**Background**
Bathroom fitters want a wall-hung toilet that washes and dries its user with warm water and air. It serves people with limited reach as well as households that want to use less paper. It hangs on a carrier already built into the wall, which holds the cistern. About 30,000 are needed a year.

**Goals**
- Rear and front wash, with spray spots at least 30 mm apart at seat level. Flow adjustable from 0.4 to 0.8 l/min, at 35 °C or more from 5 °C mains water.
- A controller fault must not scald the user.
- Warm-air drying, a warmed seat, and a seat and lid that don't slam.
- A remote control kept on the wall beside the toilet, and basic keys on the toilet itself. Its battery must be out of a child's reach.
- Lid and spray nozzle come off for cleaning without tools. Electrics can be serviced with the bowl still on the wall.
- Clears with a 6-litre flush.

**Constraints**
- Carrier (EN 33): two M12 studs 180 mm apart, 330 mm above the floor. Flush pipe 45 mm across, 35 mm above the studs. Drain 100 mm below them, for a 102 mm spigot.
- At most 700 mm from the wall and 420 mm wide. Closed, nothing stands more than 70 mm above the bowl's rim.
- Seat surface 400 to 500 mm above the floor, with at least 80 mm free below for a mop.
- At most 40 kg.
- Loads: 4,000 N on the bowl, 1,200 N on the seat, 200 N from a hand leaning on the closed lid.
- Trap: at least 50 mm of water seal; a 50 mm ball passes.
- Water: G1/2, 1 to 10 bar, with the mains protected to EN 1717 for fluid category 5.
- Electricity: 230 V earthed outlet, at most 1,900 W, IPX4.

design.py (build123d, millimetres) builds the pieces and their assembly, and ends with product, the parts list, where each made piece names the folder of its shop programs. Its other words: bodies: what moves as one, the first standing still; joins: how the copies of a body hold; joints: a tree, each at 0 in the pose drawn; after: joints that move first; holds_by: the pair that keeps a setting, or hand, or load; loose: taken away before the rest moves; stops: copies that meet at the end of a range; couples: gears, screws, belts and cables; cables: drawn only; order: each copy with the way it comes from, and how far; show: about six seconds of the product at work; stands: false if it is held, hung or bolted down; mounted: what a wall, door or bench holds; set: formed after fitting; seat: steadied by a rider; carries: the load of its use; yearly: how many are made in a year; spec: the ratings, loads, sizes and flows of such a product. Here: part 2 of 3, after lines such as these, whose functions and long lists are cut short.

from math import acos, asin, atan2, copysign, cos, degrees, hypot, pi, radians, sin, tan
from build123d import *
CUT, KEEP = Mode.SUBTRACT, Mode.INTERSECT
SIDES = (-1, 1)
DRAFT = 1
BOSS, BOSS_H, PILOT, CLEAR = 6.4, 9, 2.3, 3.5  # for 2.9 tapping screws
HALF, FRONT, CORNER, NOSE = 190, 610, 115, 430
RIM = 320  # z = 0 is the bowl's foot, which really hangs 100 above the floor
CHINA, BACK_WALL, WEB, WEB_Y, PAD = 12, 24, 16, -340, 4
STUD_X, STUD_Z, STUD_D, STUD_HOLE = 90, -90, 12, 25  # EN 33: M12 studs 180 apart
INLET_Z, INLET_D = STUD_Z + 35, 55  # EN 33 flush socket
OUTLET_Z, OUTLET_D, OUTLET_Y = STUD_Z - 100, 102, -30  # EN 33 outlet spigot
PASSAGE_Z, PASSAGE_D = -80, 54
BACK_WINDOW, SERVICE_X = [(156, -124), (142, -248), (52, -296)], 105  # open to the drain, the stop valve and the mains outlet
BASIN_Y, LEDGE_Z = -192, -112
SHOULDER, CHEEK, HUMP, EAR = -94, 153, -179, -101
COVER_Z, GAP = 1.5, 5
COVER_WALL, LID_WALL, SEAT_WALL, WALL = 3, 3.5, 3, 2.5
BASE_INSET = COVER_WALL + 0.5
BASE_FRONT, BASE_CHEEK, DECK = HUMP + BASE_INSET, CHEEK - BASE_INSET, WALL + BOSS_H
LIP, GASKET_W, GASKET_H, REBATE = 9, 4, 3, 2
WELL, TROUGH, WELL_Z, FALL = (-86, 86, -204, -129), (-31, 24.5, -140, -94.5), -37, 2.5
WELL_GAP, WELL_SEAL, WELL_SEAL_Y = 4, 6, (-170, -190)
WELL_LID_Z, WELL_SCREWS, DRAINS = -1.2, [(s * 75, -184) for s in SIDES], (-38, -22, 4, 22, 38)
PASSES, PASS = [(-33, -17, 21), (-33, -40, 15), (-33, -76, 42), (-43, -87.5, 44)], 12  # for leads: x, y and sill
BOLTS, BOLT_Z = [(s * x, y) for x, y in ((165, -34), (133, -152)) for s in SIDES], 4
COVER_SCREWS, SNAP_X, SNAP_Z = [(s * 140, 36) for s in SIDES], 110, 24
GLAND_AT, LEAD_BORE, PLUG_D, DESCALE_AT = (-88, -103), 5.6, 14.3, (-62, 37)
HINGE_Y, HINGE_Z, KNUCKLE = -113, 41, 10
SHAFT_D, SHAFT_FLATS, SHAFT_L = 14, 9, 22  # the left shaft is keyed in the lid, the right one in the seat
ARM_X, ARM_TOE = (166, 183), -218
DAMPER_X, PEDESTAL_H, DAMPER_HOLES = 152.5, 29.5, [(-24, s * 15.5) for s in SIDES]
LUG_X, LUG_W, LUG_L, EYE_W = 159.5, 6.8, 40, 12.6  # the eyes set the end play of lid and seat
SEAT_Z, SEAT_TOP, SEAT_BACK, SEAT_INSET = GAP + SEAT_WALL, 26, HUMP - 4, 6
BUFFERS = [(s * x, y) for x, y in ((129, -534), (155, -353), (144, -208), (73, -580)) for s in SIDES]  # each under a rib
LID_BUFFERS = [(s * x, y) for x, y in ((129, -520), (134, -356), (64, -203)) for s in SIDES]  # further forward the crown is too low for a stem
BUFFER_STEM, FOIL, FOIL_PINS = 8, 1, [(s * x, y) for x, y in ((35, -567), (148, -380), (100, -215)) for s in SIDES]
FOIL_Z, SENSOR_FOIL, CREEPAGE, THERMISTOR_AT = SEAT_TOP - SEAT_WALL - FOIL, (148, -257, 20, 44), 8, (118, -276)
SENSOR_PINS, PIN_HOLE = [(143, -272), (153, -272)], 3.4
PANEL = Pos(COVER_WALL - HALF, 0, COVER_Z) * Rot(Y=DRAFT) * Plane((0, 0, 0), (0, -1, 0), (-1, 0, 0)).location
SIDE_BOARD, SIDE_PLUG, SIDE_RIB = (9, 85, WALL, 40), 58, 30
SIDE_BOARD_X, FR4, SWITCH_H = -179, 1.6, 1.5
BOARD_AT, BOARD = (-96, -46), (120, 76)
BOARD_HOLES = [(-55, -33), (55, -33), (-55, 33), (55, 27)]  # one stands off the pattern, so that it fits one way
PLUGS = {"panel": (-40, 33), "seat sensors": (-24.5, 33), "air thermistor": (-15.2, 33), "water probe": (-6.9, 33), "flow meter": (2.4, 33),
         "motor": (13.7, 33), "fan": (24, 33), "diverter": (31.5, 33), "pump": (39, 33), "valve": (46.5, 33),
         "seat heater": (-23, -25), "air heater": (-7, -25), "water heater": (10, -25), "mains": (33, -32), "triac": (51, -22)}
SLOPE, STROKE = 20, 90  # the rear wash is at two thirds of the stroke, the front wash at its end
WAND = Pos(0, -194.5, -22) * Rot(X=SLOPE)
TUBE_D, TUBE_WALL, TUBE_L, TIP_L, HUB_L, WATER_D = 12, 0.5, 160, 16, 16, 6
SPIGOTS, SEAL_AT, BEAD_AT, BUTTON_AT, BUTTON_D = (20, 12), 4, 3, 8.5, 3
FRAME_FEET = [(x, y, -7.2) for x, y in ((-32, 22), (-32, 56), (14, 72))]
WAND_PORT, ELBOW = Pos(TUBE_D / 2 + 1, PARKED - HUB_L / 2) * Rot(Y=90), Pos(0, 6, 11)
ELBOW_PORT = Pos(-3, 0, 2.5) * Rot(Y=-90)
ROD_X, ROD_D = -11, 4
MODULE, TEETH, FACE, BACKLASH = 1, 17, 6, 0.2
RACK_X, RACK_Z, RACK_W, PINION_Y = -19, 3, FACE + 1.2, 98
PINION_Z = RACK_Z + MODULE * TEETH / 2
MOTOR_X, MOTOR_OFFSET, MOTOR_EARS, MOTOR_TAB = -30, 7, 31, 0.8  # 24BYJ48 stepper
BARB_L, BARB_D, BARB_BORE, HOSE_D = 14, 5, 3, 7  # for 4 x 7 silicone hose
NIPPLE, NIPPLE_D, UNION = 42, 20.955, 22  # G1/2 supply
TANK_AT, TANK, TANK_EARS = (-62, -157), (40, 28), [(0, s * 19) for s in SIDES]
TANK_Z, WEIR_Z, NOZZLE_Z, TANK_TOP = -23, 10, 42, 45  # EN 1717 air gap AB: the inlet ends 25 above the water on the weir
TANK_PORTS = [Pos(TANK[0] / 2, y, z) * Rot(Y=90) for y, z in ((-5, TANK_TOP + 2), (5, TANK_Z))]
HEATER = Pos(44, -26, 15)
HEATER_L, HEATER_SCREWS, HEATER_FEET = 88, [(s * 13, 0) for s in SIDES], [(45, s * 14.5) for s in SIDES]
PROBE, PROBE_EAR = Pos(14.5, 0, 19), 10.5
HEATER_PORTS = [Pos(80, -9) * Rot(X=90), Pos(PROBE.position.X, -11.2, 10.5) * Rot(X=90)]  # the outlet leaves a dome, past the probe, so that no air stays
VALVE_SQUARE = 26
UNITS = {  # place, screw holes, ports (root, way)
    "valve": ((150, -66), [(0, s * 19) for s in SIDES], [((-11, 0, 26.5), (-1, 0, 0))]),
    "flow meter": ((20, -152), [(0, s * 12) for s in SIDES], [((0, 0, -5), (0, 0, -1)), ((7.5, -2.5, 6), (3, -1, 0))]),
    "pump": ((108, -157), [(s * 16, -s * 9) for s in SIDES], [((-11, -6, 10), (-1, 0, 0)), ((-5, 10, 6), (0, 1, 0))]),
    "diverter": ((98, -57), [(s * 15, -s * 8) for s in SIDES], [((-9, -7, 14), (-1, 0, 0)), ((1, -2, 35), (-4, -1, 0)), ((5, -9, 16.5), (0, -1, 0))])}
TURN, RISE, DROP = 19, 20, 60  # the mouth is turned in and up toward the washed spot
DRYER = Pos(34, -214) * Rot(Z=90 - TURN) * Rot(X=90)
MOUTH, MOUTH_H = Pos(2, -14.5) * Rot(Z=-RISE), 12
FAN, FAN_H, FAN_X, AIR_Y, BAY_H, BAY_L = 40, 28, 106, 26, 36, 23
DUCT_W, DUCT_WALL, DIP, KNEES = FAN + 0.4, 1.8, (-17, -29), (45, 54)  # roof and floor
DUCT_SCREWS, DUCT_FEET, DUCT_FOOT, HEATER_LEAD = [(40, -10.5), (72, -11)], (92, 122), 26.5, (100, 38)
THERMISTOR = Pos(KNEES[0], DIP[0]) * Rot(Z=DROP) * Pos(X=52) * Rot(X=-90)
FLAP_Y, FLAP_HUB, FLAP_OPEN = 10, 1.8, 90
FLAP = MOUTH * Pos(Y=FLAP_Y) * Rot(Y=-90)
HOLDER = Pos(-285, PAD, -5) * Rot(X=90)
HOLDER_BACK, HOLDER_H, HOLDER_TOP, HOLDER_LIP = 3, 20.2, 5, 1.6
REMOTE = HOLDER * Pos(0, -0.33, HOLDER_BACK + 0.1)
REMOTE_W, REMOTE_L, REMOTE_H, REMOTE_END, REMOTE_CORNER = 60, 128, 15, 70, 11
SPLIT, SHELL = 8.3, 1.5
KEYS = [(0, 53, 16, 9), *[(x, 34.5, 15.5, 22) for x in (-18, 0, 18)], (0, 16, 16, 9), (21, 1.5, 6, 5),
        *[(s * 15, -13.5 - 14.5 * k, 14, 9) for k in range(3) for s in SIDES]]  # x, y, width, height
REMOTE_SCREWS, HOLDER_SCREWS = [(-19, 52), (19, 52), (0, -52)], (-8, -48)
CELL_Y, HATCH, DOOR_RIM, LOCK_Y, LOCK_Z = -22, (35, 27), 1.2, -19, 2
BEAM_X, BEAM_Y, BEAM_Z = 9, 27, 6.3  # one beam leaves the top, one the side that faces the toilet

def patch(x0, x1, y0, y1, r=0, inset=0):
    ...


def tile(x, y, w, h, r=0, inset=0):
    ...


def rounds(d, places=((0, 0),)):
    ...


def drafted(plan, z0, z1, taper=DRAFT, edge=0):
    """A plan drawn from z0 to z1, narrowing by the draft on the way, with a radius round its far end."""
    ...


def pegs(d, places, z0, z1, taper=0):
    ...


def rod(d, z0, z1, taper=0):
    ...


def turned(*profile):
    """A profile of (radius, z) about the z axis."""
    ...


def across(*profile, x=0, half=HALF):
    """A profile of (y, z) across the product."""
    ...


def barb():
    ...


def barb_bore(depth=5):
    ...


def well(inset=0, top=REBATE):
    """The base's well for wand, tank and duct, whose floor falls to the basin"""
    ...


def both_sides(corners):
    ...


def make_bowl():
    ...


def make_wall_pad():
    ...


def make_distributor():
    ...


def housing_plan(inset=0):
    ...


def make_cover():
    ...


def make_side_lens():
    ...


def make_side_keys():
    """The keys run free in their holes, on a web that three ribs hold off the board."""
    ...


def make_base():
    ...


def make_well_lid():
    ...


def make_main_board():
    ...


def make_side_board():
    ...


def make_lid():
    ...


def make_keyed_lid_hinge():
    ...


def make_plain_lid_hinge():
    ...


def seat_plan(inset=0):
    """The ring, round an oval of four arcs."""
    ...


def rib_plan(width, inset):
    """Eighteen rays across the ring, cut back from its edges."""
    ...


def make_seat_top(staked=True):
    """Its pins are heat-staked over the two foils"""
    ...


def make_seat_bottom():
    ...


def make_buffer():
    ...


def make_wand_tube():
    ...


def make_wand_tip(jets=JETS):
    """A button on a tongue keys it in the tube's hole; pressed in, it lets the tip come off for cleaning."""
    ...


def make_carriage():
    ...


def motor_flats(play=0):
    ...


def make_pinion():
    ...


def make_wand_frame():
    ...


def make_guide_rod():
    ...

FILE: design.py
# ---------------------------------------------------------------- break tank, water heater and dryer

def make_tank():
    """Its weir spills into the well; a notch in its front lets descaler in."""
    plan = tile(0, 0, *TANK, 4)
    with BuildPart() as tank:
        add([drafted(plan, TANK_Z, TANK_TOP, 0.5), drafted(plan, TANK_Z, TANK_Z - 6, edge=2), TANK_PORTS[1] * barb()])
        with BuildSketch(Plane.XY.offset(TANK_Z)):
            SlotCenterPoint((0, 0), TANK_EARS[0], 8)
            add(rounds(CLEAR, TANK_EARS), mode=CUT)
        extrude(amount=2)
        add([drafted(tile(0, 0, *TANK, 2, 2.1), TANK_TOP, TANK_Z - 3.6, 0.5), TANK_PORTS[1] * barb_bore()], mode=CUT)
        add([drafted(tile(TANK[0] / 2, 0, 10, 19), TANK_TOP, WEIR_Z), drafted(tile(0, -TANK[1] / 2, PLUG_D, 10), TANK_TOP, DESCALE_AT[1] - PLUG_D / 2)], mode=CUT)
    return tank.part


def tank_inlet():
    return TANK_PORTS[0] * barb_bore(15.5)

def make_tank_lid():
    """The inlet turns down through a nozzle."""
    port, nozzle = TANK_PORTS[0], [(6, TANK_PORTS[0].position.Y)]
    with BuildPart() as lid:
        add([drafted(tile(0, 0, *TANK, 3.4, 0.6), TANK_TOP + 2, TANK_TOP), drafted(tile(0, 0, *TANK, 1.8, 2.25), TANK_TOP, TANK_TOP - 1.5)])
        add(drafted(tile(0, 0, *TANK, 1, 3.6), TANK_TOP - 1.5, TANK_TOP), mode=CUT)
        add([port * barb(), port * rod(6.6, -0.6, -18), pegs(6.2, nozzle, TANK_TOP, NOZZLE_Z, DRAFT)])
        add([tank_inlet(), pegs(BARB_BORE + 0.2, nozzle, NOZZLE_Z, TANK_TOP + 2)], mode=CUT)
    return lid.part


def heater_bores():
    """The chamber with its seat for a 14 x 2 O-ring, the element's screw holes, the inlet and the outlet."""
    chamber = turned((0, 0), (8.9, 0), (8.6, 0.5), (8.6, 2.8), (7.1, 2.8), (6.2, HEATER_L - 3), (0, HEATER_L - 2.2))
    return [Plane.YZ * chamber, Plane.YZ * pegs(PILOT + 0.2, HEATER_SCREWS, 0, BOSS_H, 0.5), *[port * barb_bore(depth) for port, depth in zip(HEATER_PORTS, (5, 9.5))]]


def make_heater_body():
    with BuildPart() as body:
        add(Plane.YZ * turned((0, 0), (11, 0), (11, BOSS_H + 2), (9.6, BOSS_H + 5), (9, HEATER_L - 1), (1.5, HEATER_L + 0.2), (0, HEATER_L + 0.2)))
        add(Plane.YZ * pegs(BOSS + 0.4, HEATER_SCREWS, 0, BOSS_H + 1.5))
        add(drafted(tile(HEATER_FEET[0][0], 0, 10, 2 * HEATER_FEET[1][1] + 8, 2), -2, 0, 0))
        x, y, z = HEATER_PORTS[1].position
        add([drafted(patch(x - 3.3, x + 3.3, y, 0), 0, z + 3.3, edge=1), *[port * barb() for port in HEATER_PORTS]])
        add([PROBE * rod(11.4, 0, -13, -DRAFT), PROBE * pegs(BOSS, [(PROBE_EAR, 0)], 0, -12, -0.5)])  # the probe's dome has a seat for a 5 x 1.5 O-ring
        add([PROBE * rod(7.4, 0, -2.1), PROBE * rod(5.4, 0, -15, 0.5), PROBE * pegs(PILOT + 0.2, [(PROBE_EAR, 0)], 0, -BOSS_H, 0.5)], mode=CUT)
        add([*heater_bores(), pegs(CLEAR, HEATER_FEET, -2, 0)], mode=CUT)
    return body.part


def airway(grow=0):
    """From the mouth through the dip and up the fall to the bays of heater and fan."""
    lines = []
    for s, dip, knee in zip((1, -1), DIP, KNEES):
        (x, y, _), bay = (MOUTH * Pos(Y=s * MOUTH_H / 2)).position, AIR_Y + s * BAY_H / 2
        lines.append([(x, y), (x + (y - dip) / tan(radians(RISE)), dip), (knee, dip), (knee + (bay - dip) / tan(radians(DROP)), bay), (FAN_X, bay)])
    with BuildSketch() as plan:
        Polygon(*lines[1], *reversed(lines[0]), align=None)
        fillet(plan.vertices().filter_by_position(Axis.X, 10, FAN_X - BAY_L - 0.5), 5)
        add(tile(FAN_X + FAN_H / 2, AIR_Y, FAN_H, FAN, inset=-0.2))
        if grow:
            offset(amount=grow, kind=Kind.INTERSECTION)
    return plan.sketch


def duct_openings(side):
    """The mouth, the fan's inlet, the drain at the lowest point and the seat of the thermistor."""
    return [MOUTH * drafted(patch(-20, 0, -12, 12), 0, side * DUCT_W, -0.5), drafted(tile(FAN_X + FAN_H, AIR_Y, 10, FAN - 2), 0, side * (FAN / 2 - 1), 3),
            Plane.XZ * pegs(3, [(KNEES[1] - 6, 0)], -DIP[1] - 1, -DIP[1] + 3), THERMISTOR * rod(4.1, -1, 3)]


def make_dryer_half(side):
    """Two halves shut heater, fan, thermistor and flap in between them."""
    inner, outer, foot, hinge = side * DUCT_W / 2, side * (DUCT_W / 2 + DUCT_WALL), DUCT_FEET[side > 0], [tuple(FLAP.position)[:2]]
    with BuildPart() as half:
        add([drafted(airway(DUCT_WALL), 0, outer, 0.5), pegs(13, DUCT_SCREWS, 0, side * 2, DRAFT)])
        add([drafted(airway(), 0, inner, 0.5), *duct_openings(side)], mode=CUT)
        add([pegs(6.4, hinge, inner, outer), drafted(tile(foot, DECK + 1.1, 11, 2.2), inner, side * (DUCT_FOOT + 4), 0.5)])
        add([pegs(2.4, hinge, inner, outer), drafted(tile(foot, DECK, CLEAR + 0.2, 8), side * DUCT_W, side * (DUCT_FOOT - CLEAR / 2), 0.5)], mode=CUT)
        if side < 0:
            add(pegs(BOSS, DUCT_SCREWS, 0, -BOSS_H, 0.5))
            add([pegs(PILOT + 0.2, DUCT_SCREWS, 0, -BOSS_H, 0.5), pegs(4.4, [HEATER_LEAD], inner, outer)], mode=CUT)
        else:
            add(pegs(CLEAR, DUCT_SCREWS, 0, 2), mode=CUT)
    return half.part


def make_dryer_duct():
    return make_dryer_half(-1)


def make_duct_cover():
    return make_dryer_half(1)


def make_dryer_flap():
    """It leans on the mouth by its weight; wide open, its tail meets the duct's roof."""
    half, roof = DUCT_W / 2 - 0.3, MOUTH_H / 2 + DUCT_WALL
    with BuildPart() as flap:
        add([Plane.YZ * rod(2, -half - 2, half + 2), Plane.YZ * rod(2 * FLAP_HUB, -half, half), drafted(patch(-half, half, 0, -FLAP_Y - roof), 0, 1, 0)])
        add(drafted(patch(-5, 5, 0, 4), roof - FLAP_Y, 1, 0))
    return flap.part


# ---------------------------------------------------------------- remote

def remote_plan(inset=0):
    with BuildSketch() as plan:
        with BuildLine():
            x, r = REMOTE_W / 2 - inset, REMOTE_END - inset
            y = REMOTE_L / 2 - REMOTE_END + r * cos(asin(x / r))
            for s in SIDES:
                Line((s * x, -y), (s * x, y))
                ThreePointArc((-x, s * y), (0, s * (REMOTE_L / 2 - inset)), (x, s * y))
        make_face()
        fillet(plan.vertices(), REMOTE_CORNER - inset)
    return plan.sketch


def key_plan(inset=0):
    with BuildSketch() as plan:
        for key in KEYS:
            add(tile(*key, 2 - inset, inset))
    return plan.sketch


def make_remote_front():
    with BuildPart() as shell:
        add(drafted(remote_plan(), SPLIT, REMOTE_H, edge=2))
        add(drafted(remote_plan(SHELL), SPLIT, REMOTE_H - SHELL, edge=0.6), mode=CUT)
        add(drafted(key_plan(-0.25), REMOTE_H - SHELL - 0.1, REMOTE_H, 0), mode=CUT)
        add(pegs(4.8, REMOTE_SCREWS, REMOTE_H - 1, SPLIT - 1.5, 0.5))
        add(pegs(1.8, REMOTE_SCREWS, SPLIT - 1.5, REMOTE_H - SHELL, 0.5), mode=CUT)
    return shell.part


def door_tab(play=0):
    return drafted(tile(0, LOCK_Y + 3, 7.2, 13.2, 3.5 + play, -play), 0, DOOR_RIM, 0)


def make_remote_back():
    hatch, lock = (0, CELL_Y, *HATCH), [(0, CELL_Y + LOCK_Y)]
    with BuildPart() as shell:
        add(drafted(remote_plan(), SPLIT, 0, edge=2))
        add(drafted(remote_plan(SHELL), SPLIT, SHELL, edge=0.6), mode=CUT)
        for s in SIDES:  # ribs that carry the board and locate the front shell
            for y in (-44, -22, 0, 22, 40):
                inner = REMOTE_W / 2 - SHELL
                add(drafted(patch(s * (HATCH[0] / 2 + 1 if y == CELL_Y else 3), s * (inner + 0.5), y - 0.55, y + 0.55), 1.2, SPLIT, 0.5))
                add(drafted(patch(s * (inner - 1.2), s * (inner - 0.15), y - 0.48, y + 0.48), SPLIT, SPLIT + 1.4, 0))
        add(drafted(tile(*hatch, 3, -2.4), 1, SPLIT - 1.6))  # collar round the cell
        add([pegs(9.8, lock, 1, LOCK_Z + 1 + SHELL, DRAFT), pegs(5, lock, 1, SPLIT, 0.5)])  # for the door's screw
        add(drafted(tile(*hatch, 1), SPLIT - 1.6, 0, -0.5), mode=CUT)
        add(drafted(tile(*hatch, 2, -1.2), 0, DOOR_RIM, 0), mode=CUT)
        add([Pos(Y=CELL_Y) * door_tab(0.2), pegs(7.3, lock, 0, LOCK_Z + 1, DRAFT), pegs(1.8, lock, LOCK_Z, SPLIT, 0.5)], mode=CUT)
        add(drafted(tile(HATCH[0] / 2 + 0.7, CELL_Y, 2.4, 6, 1), 0, DOOR_RIM, 0), mode=CUT)  # room for the door's gate
        add(pegs(7.8, REMOTE_SCREWS, 1, SPLIT - 1.5, DRAFT))
        add(pegs(5.2, REMOTE_SCREWS, 0, SPLIT - 1.5 - SHELL, DRAFT), mode=CUT)
        add(pegs(2.6, REMOTE_SCREWS, 0, SPLIT), mode=CUT)
        for window in (tile(BEAM_X, REMOTE_L / 2, 4.4, 8), tile(REMOTE_W / 2, BEAM_Y, 8, 4.4)):  # for the infrared beams
            add(drafted(window, SPLIT, BEAM_Z - 2, 3), mode=CUT)
    return shell.part

def make_cell_door():
    """Hooked at one end and screwed at the other, so that a child can't get at the coin cell"""
    y, catch = HATCH[1] / 2, SPLIT - 1.4
    with BuildPart() as door:
        add([drafted(tile(0, 0, *HATCH, 1.8, -1), 0, DOOR_RIM, 0), door_tab(), pegs(6.9, [(0, LOCK_Y)], DOOR_RIM, LOCK_Z + 1, 15)])  # the boss's cone finds its hole
        add([pegs(4.7, [(0, LOCK_Y)], 0, LOCK_Z, DRAFT), pegs(2.5, [(0, LOCK_Y)], 0, LOCK_Z + 1)], mode=CUT)
        with BuildSketch(Plane.YZ):
            Polygon((y - 1.2, DOOR_RIM), (y - 0.05, DOOR_RIM), (y - 0.05, catch), (y + 0.5, catch), (y - 0.15, catch + 1.2), (y - 1.1, catch + 1.2), align=None)
        extrude(amount=4, both=True)
    return door.part


def make_key_mat():
    web, board = REMOTE_H - SHELL - 0.8, SPLIT + FR4
    with BuildPart() as mat:
        add(drafted(remote_plan(2.9), board, REMOTE_H - SHELL, 0))
        add(drafted(remote_plan(4.1), board, web, 0), mode=CUT)
        add(drafted(key_plan(), web + 0.4, REMOTE_H + 0.4, 0, 0.4))
        add(pegs(3, [key[:2] for key in KEYS], board + SWITCH_H + 0.25, web))
        add(pegs(5.2, REMOTE_SCREWS, board, REMOTE_H), mode=CUT)
    return mat.part


def make_remote_board():
    with BuildPart() as board:
        extrude(remote_plan(2.9), FR4)
        add([pegs(5.2, REMOTE_SCREWS, 0, FR4), pegs(2.2, [(0, CELL_Y + LOCK_Y)], 0, FR4)], mode=CUT)
    return board.part


def holder_windows():
    """Behind the two lips the back is open, so that the holder needs no slide"""
    with BuildSketch() as plan:
        for s in SIDES:
            add(patch(s * 6, s * REMOTE_W, HOLDER_TOP - 5, -REMOTE_L))
        add(remote_plan(-0.52), mode=KEEP)
        add(remote_plan(4), mode=CUT)
    return drafted(plan.sketch, 0, HOLDER_H - HOLDER_LIP)


def make_holder():
    with BuildSketch() as outer:
        add(remote_plan(-3))
        add(patch(-REMOTE_W, REMOTE_W, HOLDER_TOP, -REMOTE_L), mode=KEEP)
    with BuildSketch() as pocket:
        add(patch(-REMOTE_W, REMOTE_W, HOLDER_TOP - 6, REMOTE_L))
        add(patch(-7, 7, 0, -REMOTE_L))
        add(remote_plan(3))
        add(remote_plan(-0.52), mode=KEEP)
    with BuildSketch() as mouth:  # it flares to find the remote
        Polygon(*both_sides([(REMOTE_W / 2 + 0.4, HOLDER_TOP - 5.5), (REMOTE_W / 2 + 1.9, HOLDER_TOP + 1)]), align=None)
    with BuildPart() as holder:
        add(drafted(outer.sketch, 0, HOLDER_H, edge=1.4))
        add([drafted(pocket.sketch, HOLDER_H, HOLDER_BACK), drafted(mouth.sketch, HOLDER_H, HOLDER_BACK)], mode=CUT)
        add(holder_windows(), mode=CUT)
        add(across((HOLDER_TOP - 6, HOLDER_BACK), (HOLDER_TOP + 1, HOLDER_BACK), (HOLDER_TOP + 1, 0.7), half=REMOTE_W / 2), mode=CUT)  # lead-in
        with Locations(*[(0, y, HOLDER_BACK) for y in HOLDER_SCREWS]):
            CounterSinkHole(2, 3.7, counter_sink_angle=90)
    return holder.part


# ---------------------------------------------------------------- bought units and standard parts

def unit(name, *bodies):
    """A bought water unit: its body, two screw ears, and barbs that lead to its chamber."""
    _, holes, ports = UNITS[name]
    with BuildPart() as part:
        add(bodies)
        with BuildSketch():
            SlotCenterPoint((0, 0), holes[0], 8)
            add(rounds(CLEAR, holes), mode=CUT)
        extrude(amount=2)
        for root, way in ports:
            add(Plane(root, z_dir=way) * barb())
            add(Plane(root, z_dir=way) * barb_bore(8), mode=CUT)
        add(rod(15, 1, min(max(root[2] for root, _ in ports) + 2.5, 28)), mode=CUT)
    return part.part


def make_inlet_valve():
    with BuildPart() as valve:
        add(unit("valve", drafted(tile(0, 0, VALVE_SQUARE, VALVE_SQUARE, 2), -DECK, 6, 0), rod(24, 6, 38), rod(NIPPLE_D, -NIPPLE, 0)))
        add(rod(12, -NIPPLE, 2), mode=CUT)
    return valve.part


def make_flow_meter():
    return unit("flow meter", rod(17, -6, 11), drafted(tile(0, 0, 10, 8), 11, 14, 0))


def make_pump():
    return unit("pump", drafted(tile(0, 0, 24, 22, 2), -6, 15, 0), rod(21, 15, 36))

def make_diverter():
    return unit("diverter", drafted(tile(0, 0, 20, 20, 3), -8, 30, 0), drafted(patch(0, 10, -7, 3, 2), 30, 39, 0)) - pegs(4, [(4, -2)], 20, 36)


def make_rinse_elbow():
    with BuildPart() as elbow:
        add([rod(BARB_D, -4, 0), rod(7, 0, 5.5), ELBOW_PORT * barb()])
        add([rod(BARB_BORE, -4, 4), ELBOW_PORT * barb_bore(3)], mode=CUT)
    return elbow.part


def make_water_probe():
    with BuildPart() as probe:
        add([rod(2.6, -12.5, 0), rod(5, -6, 7), drafted(patch(-5.5, PROBE_EAR + 4, -4.5, 4.5, 4), 0, 2, 0)])
        add(pegs(CLEAR, [(PROBE_EAR, 0)], 0, 2), mode=CUT)
    return probe.part


def make_air_thermistor():
    return turned((0, -6), (1, -6), (1, -1), (3.5, -1), (3.5, -0.1), (2, -0.1), (2, DUCT_WALL + 0.1), (3.5, DUCT_WALL + 0.1), (3.5, 4), (0, 4))


def make_deck_gasket():  # drawn at its free thickness
    with BuildSketch() as plan:
        add(housing_plan(BASE_INSET + 0.1))
        add([housing_plan(BASE_INSET + GASKET_W), patch(*WELL)], mode=CUT)
    return drafted(plan.sketch, REBATE, REBATE - GASKET_H, 0)


def make_well_seal():  # drawn at its free thickness
    with BuildPart() as strip:
        add(well(-WELL_SEAL))
        add(well(), mode=CUT)
        add(drafted(patch(-HALF, HALF, *WELL_SEAL_Y), REBATE - GASKET_H, WELL_Z - 20, 0), mode=KEEP)
    return strip.part


def make_element():
    with BuildPart() as element:
        add(drafted(tile(0, 0, 34, 22, 9), -WALL, 0, 0))
        add([rod(14, 0, 2.8), rod(10, 0, HEATER_L - 7), drafted(tile(0, 0, 18, 18, 2), -12, 0, 0)])
        add(pegs(CLEAR, HEATER_SCREWS, -WALL, 0), mode=CUT)
    return element.part


def make_air_heater():
    with BuildPart() as heater:
        add(drafted(tile(0, 0, FAN, BAY_H - 0.4), 0, BAY_L, 0))
        add(drafted(tile(0, 0, FAN - 2, BAY_H - 2.4), 0, BAY_L, 0), mode=CUT)
        add([drafted(tile(0, 0, *size), 0, BAY_L, 0) for size in ((FAN - 1, 1), (1, BAY_H - 1))])
        with Locations(*[(0, 0, z) for z in (5, 9, 13, 17)]):
            Torus(11, 1.5)
    return heater.part


def make_seat_heater():
    x, y, w, h = SENSOR_FOIL
    with BuildPart() as foil:
        with BuildSketch():
            add(seat_plan(14))
            add([rounds(PIN_HOLE, FOIL_PINS), rib_plan(8, 26), patch(x - w / 2, HALF, y - h / 2, y + h / 2, 4, -CREEPAGE)], mode=CUT)
        extrude(amount=FOIL)
    return foil.part


def make_seat_sensor():
    x, y, w, h = SENSOR_FOIL
    return drafted(tile(x, y, w, h, 3) - rounds(PIN_HOLE, SENSOR_PINS), 0, FOIL, 0) + drafted(tile(x, y + h / 4, w / 2, h / 3), 0, -3, 0)


def make_fan():
    with BuildPart() as fan:
        add(drafted(tile(0, 0, FAN, FAN, 4), -FAN_H, 0, 0))
        add([rod(37, -FAN_H, 0), pegs(CLEAR, [(a * 16, b * 16) for a in SIDES for b in SIDES], -FAN_H, 0)], mode=CUT)
        add(rod(18, -FAN_H, 0))
        with Locations((0, 0, -FAN_H / 2)), PolarLocations(13.5, 5):
            Box(11, 1, 12, rotation=(35, 0, 0))
    return fan.part


def make_motor():
    holes = [(s * MOTOR_EARS / 2, MOTOR_OFFSET) for s in SIDES]
    with BuildPart() as motor:
        add([pegs(24, [(0, MOTOR_OFFSET)], -19, 0), rod(9, 0, 1.5), drafted(tile(0, MOTOR_OFFSET + 11, 12, 7), -16, -1, 0)])
        add(drafted(tile(0, MOTOR_OFFSET, MOTOR_EARS + 7, 7, 3), -MOTOR_TAB, 0, 0))
        add([pegs(CLEAR, holes, -MOTOR_TAB, 0), rod(5.1, -4, 2)], mode=CUT)
    return motor.part


def make_motor_shaft():
    with BuildPart() as shaft:
        add([rod(5, -4, 4), drafted(motor_flats(), 4, 10, 0)])
    return shaft.part


def make_damper():
    with BuildPart() as damper:
        add(Plane.YZ * turned((LEAD_BORE / 2, -40), (11, -40), (11, -6), (9, -6), (9, 0), (SHAFT_D / 2 + 0.05, 0), (SHAFT_D / 2 + 0.05, -25), (LEAD_BORE / 2, -25)))
        add(drafted(tile(DAMPER_HOLES[0][0], 0, 20, 40, 3), PEDESTAL_H - HINGE_Z, PEDESTAL_H - HINGE_Z + WALL, 0))
        add(pegs(CLEAR, DAMPER_HOLES, -HINGE_Z, 0), mode=CUT)
    return damper.part


def make_damper_shaft():
    with BuildPart() as shaft:
        add(Plane.YZ * turned((LEAD_BORE / 2, -25), (SHAFT_D / 2, -25), (SHAFT_D / 2, SHAFT_L - 0.5), (SHAFT_D / 2 - 0.5, SHAFT_L), (LEAD_BORE / 2 + 1, SHAFT_L), (LEAD_BORE / 2, SHAFT_L - 1)))
        for s in SIDES:
            add(drafted(patch(0, SHAFT_L, -SHAFT_D, SHAFT_D), s * SHAFT_FLATS / 2, s * SHAFT_D, 0), mode=CUT)
    return shaft.part


def ring(bore, d, h):
    return turned((bore / 2, 0), (d / 2, 0), (d / 2, h), (bore / 2, h))


def screw(d, length, head, high):
    return turned((0, -length), (0.1 * d, -length), (d / 2, 0.8 * d - length), (d / 2, 0), (head / 2, 0), (head / 2, 0.6 * high), (head / 3, high), (0, high))


def nut(d, flats, h):
    with BuildPart() as part:
        with BuildSketch():
            RegularPolygon(flats / 2, 6, major_radius=False)
            Circle(d / 2, mode=CUT)
        extrude(amount=h)
    return part.part


def seal(bore, d, length):
    return turned((bore / 2, 0), (d / 2 + 0.8, 0), (d / 2 + 0.8, length - 2), (d / 2 - 1, length), (bore / 2, length))


def make_plug():
    r = PLUG_D / 2 + 0.15
    return turned((0, 0), (r - 1.6, 0), (r - 1.6, -3), (r - 0.4, -3), (r, -2.2), (r, 0), (9, 0), (8.6, 1), (0, 1))


def make_expansion_nut():  # its bolt swells it further under the deck than drawn
    return turned((3.2, 1.2), (8, 1.2), (8, 0), (6.55, 0), (6.55, -CHINA), (7.1, -CHINA - 3), (6.3, -CHINA - 7), (6.3, -25), (3, -25), (3, -18), (3.2, -18))


def make_hose_union():
    with BuildPart() as union:
        add([nut(NIPPLE_D, 24, 9), Pos(Z=-3) * nut(8, 24, 3), ring(8, 14, -UNION)])
    return union.part


deck = Pos(Z=RIM)
wand, heater, dryer, panel, holder, remote = (deck * place for place in (WAND, HEATER, DRYER, PANEL, HOLDER, REMOTE))
back = deck * Rot(X=90)  # z runs out of the wall
element = heater * Plane.YZ.location
motor = wand * Pos(MOTOR_X, PINION_Y, PINION_Z) * Plane.YZ.location
main_board = deck * Pos(*BOARD_AT, DECK)
side_board = deck * Plane((SIDE_BOARD_X, 0, 0), (0, -1, 0), (-1, 0, 0)).location
dampers = [deck * Pos(s * DAMPER_X, HINGE_Y, HINGE_Z) * Rot(Z=90 - 90 * s) for s in SIDES]
lugs = [deck * Pos(s * LUG_X, HINGE_Y, HINGE_Z) * Plane.YZ.location for s in SIDES]
tank, probe, bays = deck * Pos(TANK_AT), heater * PROBE, dryer * Pos(FAN_X, AIR_Y) * Rot(Y=-90)
front_wall = lambda x, z: deck * Pos(x, HUMP + (z - 2 - COVER_Z) * tan(radians(DRAFT)), z) * Rot(X=90)
ports = {"wand": [wand * WAND_PORT, wand * ELBOW * ELBOW_PORT], "tank": [tank * port for port in TANK_PORTS], "heater": [heater * port for port in HEATER_PORTS],
         **{name: [deck * Pos(*at, DECK) * Plane(root, z_dir=way).location for root, way in barbs] for name, (at, _, barbs) in UNITS.items()}}
over = Rot(X=180)

if __name__ == "__main__":
    tapping, buffer, damper, plug_in = screw(2.9, 9.5, 5.5, 2.4), Rot(Y=-90) * make_buffer(), make_damper(), make_plug()
    studs = [back * Pos(s * STUD_X, STUD_Z, BACK_WALL) for s in SIDES]
    assembly = Compound(children=[
        deck * make_bowl(),  # Bowl-1
        back * Pos(Z=-PAD) * make_wall_pad(),  # Wall pad-1
        *[at * Pos(Z=24) * rod(STUD_D, 0, -120) for at in studs],  # Stud
        *[at * turned((7, -18), (11, -18), (11, 0), (20, 0), (20, 4), (7, 4)) for at in studs],  # Stud bush
        *[at * Pos(Z=4) * ring(13, 37, 3) for at in studs],  # Stud washer
        *[at * Pos(Z=7) * nut(STUD_D, 18, 10.8) for at in studs],  # Stud nut
        back * Pos(0, INLET_Z, 1) * seal(44, INLET_D, 28),  # Inlet seal-1
        back * Pos(0, INLET_Z, -30) * ring(40, 45, 64),  # Flush pipe-1
        back * Pos(0, OUTLET_Z, 2 - OUTLET_Y) * seal(OUTLET_D - 1, OUTLET_D + 10, 22),  # Outlet seal-1
        back * Pos(0, OUTLET_Z) * turned((42, -30), (45, -30), (45, 20), (59, 26), (59, 56), (56, 56), (56, 29), (42, 23)),  # Drain connector-1
        back * Pos(0, PASSAGE_Z, -BASIN_Y) * over * seal(45, PASSAGE_D, 24),  # Distributor seal-1
        back * Pos(0, PASSAGE_Z, 2.2 - BASIN_Y) * Rot(Y=-90) * make_distributor(),  # Distributor-1
        deck * make_base(),  # Base-1
        deck * make_deck_gasket(),  # Deck gasket-1
        deck * make_well_seal(),  # Well seal-1
        deck * make_well_lid(),  # Well lid-1
        *[deck * Pos(*at, WELL_LID_Z + WALL) * tapping for at in WELL_SCREWS],  # Well screw
        *[deck * Pos(at) * make_expansion_nut() for at in BOLTS],  # Expansion nut
        *[deck * Pos(*at, BOLT_Z) * ring(6.4, 18, 1.6) for at in BOLTS],  # Deck washer
        *[deck * Pos(*at, BOLT_Z + 1.6) * turned((0, -35), (3, -35), (3, 0), (5, 0), (5, 6), (0, 6)) for at in BOLTS],  # Deck bolt
        deck * Pos(GLAND_AT) * over * turned((4, -8), (8, -8), (8, 0), (10.6, 0), (10.6, 20), (7.6, 25), (4, 25)),  # Gland-1
        deck * Pos(*GLAND_AT, WALL) * nut(16, 22, 5),  # Gland nut-1
        deck * make_cover(),  # Cover-1
        *[front_wall(*at) * tapping for at in COVER_SCREWS],  # Cover screw
        panel * make_side_lens(),  # Side lens-1
        panel * make_side_keys(),  # Side keys-1
        side_board * make_side_board(),  # Side board-1
        main_board * make_main_board(),  # Main board-1
        *[main_board * Pos(*at, FR4) * tapping for at in BOARD_HOLES],  # Board screw
        deck * make_lid(),  # Lid-1
        lugs[0] * make_keyed_lid_hinge(),  # Keyed lid hinge-1
        lugs[1] * make_plain_lid_hinge(),  # Plain lid hinge-1
        deck * make_seat_top(),  # Seat top-1
        deck * make_seat_bottom(),  # Seat bottom-1
        deck * Pos(Z=FOIL_Z) * make_seat_heater(),  # Seat heater-1
        deck * Pos(Z=FOIL_Z) * make_seat_sensor(),  # Seat sensor-1
        deck * drafted(tile(*THERMISTOR_AT, 7, 18, 2), FOIL_Z, FOIL_Z - 2.5, 0),  # Seat thermistor-1
        *[deck * Pos(at) * buffer for at in BUFFERS],  # Buffer
        *[deck * Pos(*at, SEAT_TOP) * buffer for at in LID_BUFFERS],  # Buffer
        *[deck * Pos(s * (ARM_X[1] - 0.55), HINGE_Y, HINGE_Z) * Rot(Y=s * 90) * plug_in for s in SIDES],  # Plug
        front_wall(*DESCALE_AT) * plug_in,  # Plug
        dampers[0] * damper,  # Lid damper-1
        dampers[0] * make_damper_shaft(),  # Lid damper shaft-1
        dampers[1] * damper,  # Seat damper-1
        dampers[1] * make_damper_shaft(),  # Seat damper shaft-1
        *[place * Pos(*at, PEDESTAL_H - HINGE_Z + WALL) * tapping for place in dampers for at in DAMPER_HOLES],  # Damper screw
        wand * make_wand_frame(),  # Wand frame-1
        *[wand * Pos(at) * Rot(X=-SLOPE) * Pos(Z=WALL) * tapping for at in FRAME_FEET],  # Frame screw
        wand * ELBOW * make_rinse_elbow(),  # Rinse elbow-1
        wand * Pos(X=ROD_X) * Rot(X=-90) * make_guide_rod(),  # Guide rod-1
        wand * make_carriage(),  # Carriage-1
        wand * Pos(Y=TIP_L) * Rot(X=-90) * make_wand_tube(),  # Wand tube-1
        wand * make_wand_tip(),  # Wand tip-1
        *[wand * Pos(Y=TIP_L + y) * Rot(X=90) * Torus(5, 0.75) for y in (SPIGOTS[0] - SEAL_AT, TUBE_L - SPIGOTS[1] + SEAL_AT)],  # Wand O-ring
        motor * make_motor(),  # Motor-1
        motor * make_motor_shaft(),  # Motor shaft-1
        motor * Pos(Z=RACK_X - FACE / 2 - MOTOR_X) * make_pinion(),  # Pinion-1
        *[motor * Pos(s * MOTOR_EARS / 2, MOTOR_OFFSET, -MOTOR_TAB) * over * screw(2.9, 6.5, 5.5, 2.4) for s in SIDES],  # Motor screw
        deck * Pos(*UNITS["valve"][0], DECK) * make_inlet_valve(),  # Inlet valve-1
        deck * Pos(*UNITS["valve"][0], DECK - NIPPLE) * make_hose_union(),  # Hose union-1
        tank * make_tank(),  # Tank-1
        tank * make_tank_lid(),  # Tank lid-1
        deck * Pos(*UNITS["flow meter"][0], DECK) * make_flow_meter(),  # Flow meter-1
        deck * Pos(*UNITS["pump"][0], DECK) * make_pump(),  # Pump-1
        deck * Pos(*UNITS["diverter"][0], DECK) * make_diverter(),  # Diverter-1
        *[deck * Pos(*at, DECK + 2) * Pos(hole) * tapping for at, holes, _ in UNITS.values() for hole in holes],  # Unit screw
        heater * make_heater_body(),  # Heater body-1
        element * make_element(),  # Heating element-1

        element * Pos(Z=1.4) * Torus(8, 1),  # Heater O-ring-1
        *[element * Pos(*at, -WALL) * over * tapping for at in HEATER_SCREWS],  # Element screw
        probe * make_water_probe(),  # Water probe-1
        probe * Pos(Z=-1.05) * Torus(3.25, 0.75),  # Probe O-ring-1
        probe * Pos(PROBE_EAR, 0, 2) * tapping,  # Probe screw-1
        *[heater * Pos(at) * tapping for at in HEATER_FEET],  # Unit screw
        *[tank * Pos(*at, TANK_Z + 2) * tapping for at in TANK_EARS],  # Unit screw
        *[port * Pos(Z=5) * ring(HOSE_D, HOSE_D + 2.2, 2.5) for places in ports.values() for port in places],  # Hose tie
        dryer * make_dryer_duct(),  # Dryer duct-1
        dryer * make_duct_cover(),  # Duct cover-1
        dryer * FLAP * make_dryer_flap(),  # Dryer flap-1
        bays * Pos(Z=0.3) * make_air_heater(),  # Air heater-1
        bays * make_fan(),  # Fan-1
        dryer * THERMISTOR * make_air_thermistor(),  # Air thermistor-1
        *[dryer * Pos(*at, 2) * tapping for at in DUCT_SCREWS],  # Duct screw
        *[dryer * Pos(x, DECK + 2.15, s * DUCT_FOOT) * Rot(X=-90) * tapping for s, x in zip(SIDES, DUCT_FEET)],  # Unit screw
        holder * make_holder(),  # Holder-1
        *[holder * Pos(0, y, HOLDER_BACK - 0.2) * turned((0, -25), (1.75, -21), (1.75, -1.75), (3.5, 0), (0, 0)) for y in HOLDER_SCREWS],  # Wall screw
        remote * make_remote_back(),  # Remote back-1
        remote * make_remote_front(),  # Remote front-1
        remote * make_key_mat(),  # Key mat-1
        remote * Pos(Z=SPLIT) * make_remote_board(),  # Remote board-1
        remote * Pos(Y=CELL_Y) * make_cell_door(),  # Cell door-1
        remote * Pos(0, CELL_Y + LOCK_Y, LOCK_Z) * over * screw(2.2, 6.5, 4.2, 1.8),  # Door screw-1
        *[remote * Pos(*at, SPLIT - 1.5 - SHELL) * over * screw(2.2, 6.5, 4.2, 1.8) for at in REMOTE_SCREWS],  # Remote screw
    ])


def point(place, *at):
    return list((place * Pos(*at)).position)


def copies(name, count, first=1):
    return [f"{name}-{k}" for k in range(first, first + count)]


def put(names, way=None, travel=40, **more):
    return {"put": [names] if isinstance(names, str) else names, **({"from": way, "travel": travel} if way else {}), **more}


def made(material, finish, *names):
    return {name: {"folder": name.lower().replace(" ", "_"), "material": material, "finish": finish} for name in names}


def bought(name, material, finish, grams, **more):
    return {"bought": name, "material": material, "finish": finish, "grams": grams, **more}


def thread(male, d, pitch, z0, z1):
    return [{"male": male, "d": d, "pitch": pitch, "from": [0, 0, z0], "to": [0, 0, z1]}]


def run(d, finish, *stops):
    """A hose or cable through stops of (point, direction), on the bowl unless a body is named first."""
    return {"d": d, "finish": finish, "through": [list(stop) if len(stop) == 3 else ["bowl", *stop] for stop in stops]}


def via(x, y, z, *way):
    return point(deck, x, y, z), list(Vector(way).normalized())


def hose(start, end, *between, body="bowl"):
    """Pushed over a barb at each end."""
    on = lambda port, way: [(point(port, 0, 0, z), list(Plane(port).z_dir * way)) for z in (3, BARB_L)[::way]]
    return run(HOSE_D, "white rubber", *on(start, 1), *between, *[(body, *stop) for stop in on(end, -1)])


def plug(name, high=7):
    return point(main_board, *PLUGS[name], high), UP

def ribbon(d, *stops, cores=2):
    """Leads side by side."""
    colours = ("brown", "blue") if d > 1.5 else ("red", "black", "orange", "yellow", "blue")[:cores]
    aside = lambda at, way, k: list(Vector(at) + (Vector(-way[1], way[0]).normalized() if way[0] or way[1] else Vector(1, 0)) * (k - (cores - 1) / 2) * 1.2 * d)
    return [run(d, f"{colour} rubber", *[(aside(at, way, k), way) for at, way in stops]) for k, colour in enumerate(colours)]


UP, DOWN, LEFT, RIGHT, AHEAD, BEHIND = [0, 0, 1], [0, 0, -1], [-1, 0, 0], [1, 0, 0], [0, -1, 0], [0, 1, 0]
OUT, IN, ABOVE = (point(Rot(X=SLOPE), *way) for way in (AHEAD, BEHIND, UP))
ASIDE, ACROSS = (list(Plane(DRYER).z_dir * s) for s in (1, -1))
WHITE, HINGE = "white plastic", point(deck, 0, HINGE_Y, HINGE_Z)
LID_DAMPER, SEAT_DAMPER = (f"soft-close rotary damper 2.5 N m with overload valve, {hand}, hollow stainless shaft" for hand in ("clockwise", "anticlockwise"))
UNDER_SEAT, UNDER_LID = copies("Buffer", len(BUFFERS)), copies("Buffer", len(LID_BUFFERS), len(BUFFERS) + 1)
A2 = {"material": "stainless steel 304", "finish": "stainless steel"}
STEPPER = "geared stepper motor 24BYJ48 12 V 1 W 34 mN m"

LEAD = "grey rubber"
# Valve, air gap in the tank, flow meter, pump, heater, diverter, and from there to the wand or over its parked tip
hoses = [
    run(12, "stainless steel", via(SERVICE_X, PAD, OUTLET_Z, *AHEAD), via(145, -62, -130, 0.2, -0.2, 1), via(*UNITS["valve"][0], DECK - NIPPLE - UNION, *UP)),
    hose(ports["valve"][0], ports["tank"][0], via(107, -90, 39, -0.35, -1, 0), via(92, -134, 43, -0.33, -1, 0.1), via(58, -162, 47, *LEFT)),
    hose(ports["tank"][1], ports["flow meter"][0], via(4, -152, -23, *RIGHT)),
    hose(ports["flow meter"][1], ports["pump"][0], via(66, -166, 21, *RIGHT)),
    hose(ports["pump"][1], ports["heater"][0], via(107, -98, 20.5, 0.3, 1, 0), via(121, -70, 19, 0.3, 1, -0.15)),
    hose(ports["heater"][1], ports["diverter"][0]),
    hose(ports["diverter"][1], ports["wand"][0], via(60, -68, 40, -1, 0, -0.4), body="wand"),  # cut 115 long; its slack for the stroke bows between heater and dryer
    hose(ports["diverter"][2], ports["wand"][1], via(103, -97, 28, -0.2, -1, 0), via(91, -138, 33, -0.35, -1, 0.1), via(58, -168, 35, *LEFT), via(-8, -160, 33, *LEFT),
         via(-33, -157, 9, *DOWN), via(-33, -175, -8.5, *AHEAD)),
]
# Each of the seat's leads runs through the shaft of a damper, so that it only twists as the seat rises
through_hinge = lambda s: [via(s * (DAMPER_X - 41), HINGE_Y, HINGE_Z, s, 0, 0), ("seat", *via(s * (DAMPER_X + SHAFT_L - 1), HINGE_Y, HINGE_Z, s, 0, 0))]
down_arm = lambda s: [("seat", *via(s * 177, y, z, 0, -1, slope)) for y, z, slope in ((HINGE_Y - 9, HINGE_Z - 4, -0.6), (SEAT_BACK, 18, -0.1))]
under_wand = lambda k: [via(x, PASSES[0][1] + 3.4 * (1 - k % 3), 24 + 3.2 * (k // 3), *RIGHT) for x in (-38, 0)] + [via(36, -8 - 3 * (k % 3), 30 + 3.2 * (k // 3), 1, 0, 0.2)]
behind_heater = lambda k: [*under_wand(k), via(90, -8 - 3 * k, 36, 1, 0, 0.1)]
over_motor = lambda k: [via(PASSES[3][0] + 4.3 * (k - 1), y, 48.5, *AHEAD) for y in (-80, -94)]
to_element = lambda y, z: [via(x, PASSES[1][1] + y, z, 1, 0, slope) for x, slope in ((-37, -0.2), (-10, 0))]
valve_at, pump_at, diverter_at, meter_at = (UNITS[name][0] for name in ("valve", "pump", "diverter", "flow meter"))
leads = [
    # The mains lead goes to an earthed outlet in the wall, behind the bathroom's 30 mA residual-current breaker
    run(8, LEAD, via(-SERVICE_X, PAD, OUTLET_Z, *AHEAD), via(*GLAND_AT, -60, *UP), via(*GLAND_AT, 10, *UP)),
    *ribbon(2.6, via(*GLAND_AT, 10, *UP), (point(main_board, PLUGS["mains"][0], PLUGS["mains"][1] - 4, 6), BEHIND)),
    run(2.6, "green rubber", via(*GLAND_AT, 10, *UP), via(-62, -66, 38, 0.6, 1, 0), *to_element(-3, 17.5), (point(element, -9, -4, -7), BEHIND)),  # earths the water at the element's flange
    *ribbon(2.4, plug("water heater", 20), via(-66, -46, 36, 1, 0.4, -0.4), *to_element(1.5, 17.5), (point(element, 0, 0, -12), RIGHT)),
    *ribbon(1.6, plug("triac", 20), via(-48, -48, 36, 0, 1, -0.6), *to_element(2, 21), (point(element, 0, 6, -12), RIGHT)),
    run(4, LEAD, plug("air heater", 20), via(*PASSES[2][:2], 47, *RIGHT), via(15, -92, 46, 1, -0.7, -0.1), (point(dryer, *HEATER_LEAD, -FAN / 2), ASIDE)),
    run(5, LEAD, plug("seat heater", 20), via(-96, -92, 46, 0, -1, -0.2), *through_hinge(-1)),
    *[run(2, f"{colour} rubber", through_hinge(-1)[1], *down_arm(-1), ("seat", *via(x, -204, FOIL_Z - 1, 0.5, -1, 0.2))) for colour, x in (("brown", -163), ("blue", -166))],
    run(3.5, LEAD, plug("seat sensors"), via(-100, -14, 34, *RIGHT), *under_wand(5), via(112, -30, 48, 0.3, -1, 0.1), via(104, -100, 48, 0, -1, -0.2), *through_hinge(1), *down_arm(1),
        ("seat", *via(SENSOR_FOIL[0], SENSOR_FOIL[1] + 18, FOIL_Z - 2, *AHEAD))),
    run(3.5, LEAD, ("seat", *via(SENSOR_FOIL[0] - 5, SENSOR_FOIL[1] + 11, FOIL_Z - 2, *LEFT)), ("seat", *via(THERMISTOR_AT[0], THERMISTOR_AT[1] + 9, FOIL_Z - 2, *AHEAD))),
    run(3.5, LEAD, plug("panel"), via(-165, -48, 48, -1, -0.7, 0), (point(side_board, SIDE_PLUG, SIDE_BOARD[3], FR4 + 1.5), DOWN)),
    *ribbon(0.9, plug("motor"), via(-60, -45, 48.5, 0.4, -1, 0), *over_motor(1), (point(motor, 0, MOTOR_OFFSET + 14.5, -11), [-v for v in ABOVE]), cores=5),
    *ribbon(0.8, plug("flow meter", 5.5), via(-65, -47, 48.5, 0.4, -1, 0), *over_motor(0), via(-25, -128, 47, 1, -0.6, -0.2), via(*meter_at, DECK + 14, *DOWN), cores=3),
    *ribbon(0.8, plug("air thermistor", 5.5), via(-55, -43, 48.5, 0.4, -1, 0), *over_motor(2), via(10, -140, 48, 1, -0.6, 0), (point(dryer * THERMISTOR, 0, 0, 4), list(-Plane(dryer * THERMISTOR).z_dir))),
    *ribbon(0.8, plug("water probe"), via(-85, -14, 31, *RIGHT), *under_wand(4), via(50, -14, 47, 0.6, -0.6, 0.6), (point(probe, 0, 0, 7), DOWN), cores=3),
    *ribbon(1.2, plug("valve"), *behind_heater(0), via(valve_at[0], valve_at[1] + 12, DECK + 34, *AHEAD)),
    *ribbon(1.2, plug("pump"), *behind_heater(1), via(116, -40, 47, *AHEAD), via(108, -115, 51, *AHEAD), via(pump_at[0], pump_at[1] + 10.5, DECK + 33, *AHEAD)),
    *ribbon(1.2, plug("diverter"), *behind_heater(2), via(diverter_at[0] + 4, diverter_at[1] + 10, DECK + 26, *AHEAD)),
    *ribbon(1.2, plug("fan"), *behind_heater(3), via(111, -55, 44, *AHEAD), (point(bays, 17, 15, -FAN_H), list(Plane(bays).z_dir))),  # clear of the wand's hose
]

product = {
    "name": "Wall-hung shower toilet with remote control",
    "yearly": 30000,
    "pieces": {
        "Bowl": bought("glazed vitreous china bowl, slip cast and fired to drawing", "ceramic", "white ceramic", 32500),
        **made("PP", WHITE, "Lid", "Distributor", "Tank", "Tank lid", "Wand tip"),
        "Seat top": {"folder": "seat_top", "material": "PP V0", "finish": WHITE, "set": True},
        **made("PP V0", WHITE, "Seat bottom"),
        **made("ABS V0", WHITE, "Base", "Cover", "Well lid", "Wand frame"),
        **made("ABS", WHITE, "Remote front", "Remote back", "Cell door", "Holder"),
        **made("PBT-GF30", WHITE, "Keyed lid hinge", "Plain lid hinge"),
        **made("PBT-GF30 V0", WHITE, "Dryer flap"),
        **made("PPS-GF40", "black plastic", "Heater body", "Dryer duct", "Duct cover"),
        **made("acetal (POM)", WHITE, "Carriage"),
        **made("PA6", "#e6e0c8 plastic", "Pinion"),
        **made("PC", "#18181c plastic", "Side lens"),  # smoked, so that lamps and infrared shine through
        **made("silicone", "#e4e4e4 plastic", "Side keys", "Key mat"),
        **made("rubber EPDM", "light grey plastic", "Buffer"),
        **made("foam", WHITE, "Wall pad"),
        **made("FR4", "green", "Main board", "Side board", "Remote board"),  # drawn bare: the remote's board carries its CR2032 cell, the main board the limit circuit with its relay and the changeover relay
        **made("stainless steel 304", "stainless steel", "Guide rod"),
        "Wand tube": {"folder": "wand_tube", "material": "stainless steel 316", "finish": "stainless steel", "set": True},
        "Lid damper": bought(LID_DAMPER, "PBT-GF30", "grey plastic", 18),
        "Lid damper shaft": bought(LID_DAMPER, "stainless steel 304", "stainless steel", 43),
        "Seat damper": bought(SEAT_DAMPER, "PBT-GF30", "grey plastic", 18),
        "Seat damper shaft": bought(SEAT_DAMPER, "stainless steel 304", "stainless steel", 43),
        "Motor": bought(STEPPER, "steel", "zinc steel", 30),
        "Motor shaft": bought(STEPPER, "brass", "brass", 2),
        "Inlet valve": bought("solenoid valve G1/2 12 V 2 W with strainer and 1 l/min flow regulator", "acetal (POM)", "#3a62a8 plastic", 85, threads=thread(True, NIPPLE_D, 1.814, 14 - NIPPLE, -NIPPLE)),
        "Hose union": bought("G1/2 union of the braided supply hose, with its washer", "brass", "chrome", 25, threads=thread(False, NIPPLE_D, 1.814, 9, 0)),
        "Flow meter": bought("Hall flow meter 5 V, 0.2 to 1.5 l/min", "acetal (POM)", WHITE, 12),
        "Pump": bought("self-priming water pump 12 V 4 W, 0.3 to 0.8 l/min by its speed, 0.7 bar at most, on rubber mounts", "PP", "dark grey plastic", 60),
        "Diverter": bought("three-way solenoid valve 12 V 1.5 W, open to the rinse at rest", "acetal (POM)", "#3a62a8 plastic", 35),
        "Rinse elbow": bought("elbow for 4 mm hose with a 5 mm stem", "PP", WHITE, 0.5),
        "Water probe": bought("flanged water probe with two 10k thermistors", "stainless steel 316", "stainless steel", 3),
        "Air thermistor": bought("10k thermistor in a grommet", "silicone", "black plastic", 0.3),
        "Heating element": bought("ceramic water heating element 230 V 1780 W, sorted to within 5%, with water-cooled triac, thermostat and thermal fuse", "ceramic", "#d8d2c4 plastic", 45),  # its flange is stainless steel
        "Air heater": bought("air heater in a mica sleeve 230 V 250 W with thermostat and thermal fuse", "mica", "#b8a888 plastic", 14),
        "Seat heater": bought("self-adhesive foil seat heater 230 V 50 W with thermostat and thermal fuse", "PET", "aluminium", 45),
        "Seat sensor": bought("self-adhesive capacitive occupancy sensor 5 V with logic output", "PET", "copper", 3),
        "Seat thermistor": bought("10k thermistor in a self-adhesive pad with reinforced insulation", "PET", "black plastic", 0.5),
        "Fan": bought("fan 40 x 40 x 28, 12 V 4.7 W, 36 m3/h, 450 Pa", "PBT-GF30", "black plastic", 53),
        # Both pipes run on into the carrier, and are cut short inside the wall
        "Flush pipe": bought("flush pipe 45", "HDPE", "black plastic", 20),
        "Drain connector": bought("WC drain connector 90", "HDPE", "black plastic", 85),
        "Inlet seal": bought("EPDM flush pipe seal 45 x 55", "rubber EPDM", "black rubber", 20),
        "Outlet seal": bought("EPDM pan connector seal 102", "rubber EPDM", "black rubber", 40),
        "Distributor seal": bought("EPDM pipe seal 46 x 54", "rubber EPDM", "black rubber", 20),
        "Stud": {"bought": "ROD M12x120", "material": "steel", "finish": "zinc steel"},  # class 10.9 with a zinc-flake coat; stainless could bend
        "Stud bush": bought("nylon shoulder bush M12 for sanitary ware", "PA6", WHITE, 8),
        "Stud washer": bought("large washer ISO 7093 M12 A2", "stainless steel 304", "stainless steel", 22),
        "Stud nut": {"bought": "ISO4032 M12", **A2},
        "Deck gasket": bought("self-adhesive closed-cell EPDM foam strip 4 x 3", "foam", "light grey plastic", 2),
        "Well seal": bought("self-adhesive closed-cell EPDM foam strip 20 x 6", "foam", "light grey plastic", 4),
        "Expansion nut": bought("EPDM expansion nut M6 x 26 with brass thread", "rubber EPDM", "black rubber", 5, threads=thread(False, 6, 1, -18, -25)),
        "Deck washer": bought("large washer ISO 7093 M6 A2", "stainless steel 304", "stainless steel", 2.8),
        "Deck bolt": {"bought": "ISO4762 M6x35", **A2},
        "Gland": {"bought": "GLAND M16"},
        "Gland nut": bought("nylon gland lock nut M16 x 1.5", "PA6", "grey plastic", 1.5, threads=thread(False, 16, 1.5, 0, 5)),
        "Plug": bought("blanking plug 14", "rubber EPDM", "white rubber", 0.5),
        "Hose tie": bought("cable tie 2.5 x 100", "PA6", "black plastic", 0.1),
        **{f"{name} O-ring": {"bought": f"ORING {size}", "material": "rubber EPDM"} for name, size in (("Wand", "8.5x1.5"), ("Heater", "14x2"), ("Probe", "5x1.5"))},
        **{f"{name} screw": {"bought": "TAPPING 2.9x9.5", **A2} for name in ("Cover", "Board", "Well", "Damper", "Frame", "Unit", "Element", "Probe", "Duct")},
        **{f"{name} screw": {"bought": f"TAPPING {size}", **A2} for name, size in (("Motor", "2.9x6.5"), ("Remote", "2.2x6.5"), ("Door", "2.2x6.5"))},
        "Wall screw": {"bought": "WOOD 3.5x25", **A2},
    },
    "stands": False,
    # A carrier in the wall locks the studs and clips both pipes, and the wall screws sit in plugs; carrier, cistern and plugs are left out
    "mounted": [*copies("Stud", 2), "Wall pad-1", "Holder-1", *copies("Wall screw", 2)],
    "bodies": {
        "bowl": ["Bowl-1"],
        "lid": ["Lid-1", "Keyed lid hinge-1", "Plain lid hinge-1", *UNDER_LID, "Lid damper shaft-1"],
        "seat": ["Seat top-1", "Seat bottom-1", "Seat heater-1", "Seat sensor-1", "Seat thermistor-1", *copies("Plug", 2), *UNDER_SEAT, "Seat damper shaft-1"],
        "wand": ["Carriage-1", "Wand tube-1", "Wand tip-1", *copies("Wand O-ring", 2), "Hose tie-1"],
        "pinion": ["Pinion-1", "Motor shaft-1"],
        "flap": ["Dryer flap-1"],
        "remote": ["Remote back-1", "Remote front-1", "Key mat-1", "Remote board-1", "Cell door-1", "Door screw-1", *copies("Remote screw", 3)],
    },
    "joins": [
        *[[a, b, "press"] for a, b in (("Inlet seal-1", "Bowl-1"), ("Flush pipe-1", "Inlet seal-1"), ("Outlet seal-1", "Bowl-1"), ("Drain connector-1", "Outlet seal-1"),
                                       ("Distributor seal-1", "Bowl-1"), ("Distributor-1", "Distributor seal-1"), ("Guide rod-1", "Wand frame-1"),
                                       ("Pinion-1", "Motor shaft-1"), ("Rinse elbow-1", "Wand frame-1"), ("Plug-1", "Seat top-1"), ("Plug-2", "Seat top-1"), ("Plug-3", "Cover-1"))],
        *[[name, "Bowl-1", "press"] for name in copies("Expansion nut", len(BOLTS))],
        *[[name, "Seat bottom-1", "press"] for name in UNDER_SEAT],
        *[[name, "Lid-1", "press"] for name in UNDER_LID],
        ["Seat top-1", "Seat bottom-1", "weld"],  # on a hot plate, all round both rims; the stock that melts away is left out
        ["Tank lid-1", "Tank-1", "weld"], ["Wand tube-1", "Carriage-1", "crimp"],
        *[[a, b, "glue"] for a, b in (("Side lens-1", "Cover-1"), ("Deck gasket-1", "Base-1"), ("Well seal-1", "Base-1"), ("Seat thermistor-1", "Seat heater-1"))],
        *[["Seat top-1", foil, "stake"] for foil in ("Seat heater-1", "Seat sensor-1")],  # their adhesive only keeps them close to the skin
        *[[a, b, "snap"] for a, b in (("Wand tip-1", "Wand tube-1"), ("Cover-1", "Base-1"), ("Lid-1", "Keyed lid hinge-1"), ("Lid-1", "Plain lid hinge-1"), ("Cell door-1", "Remote back-1"))],
    ],
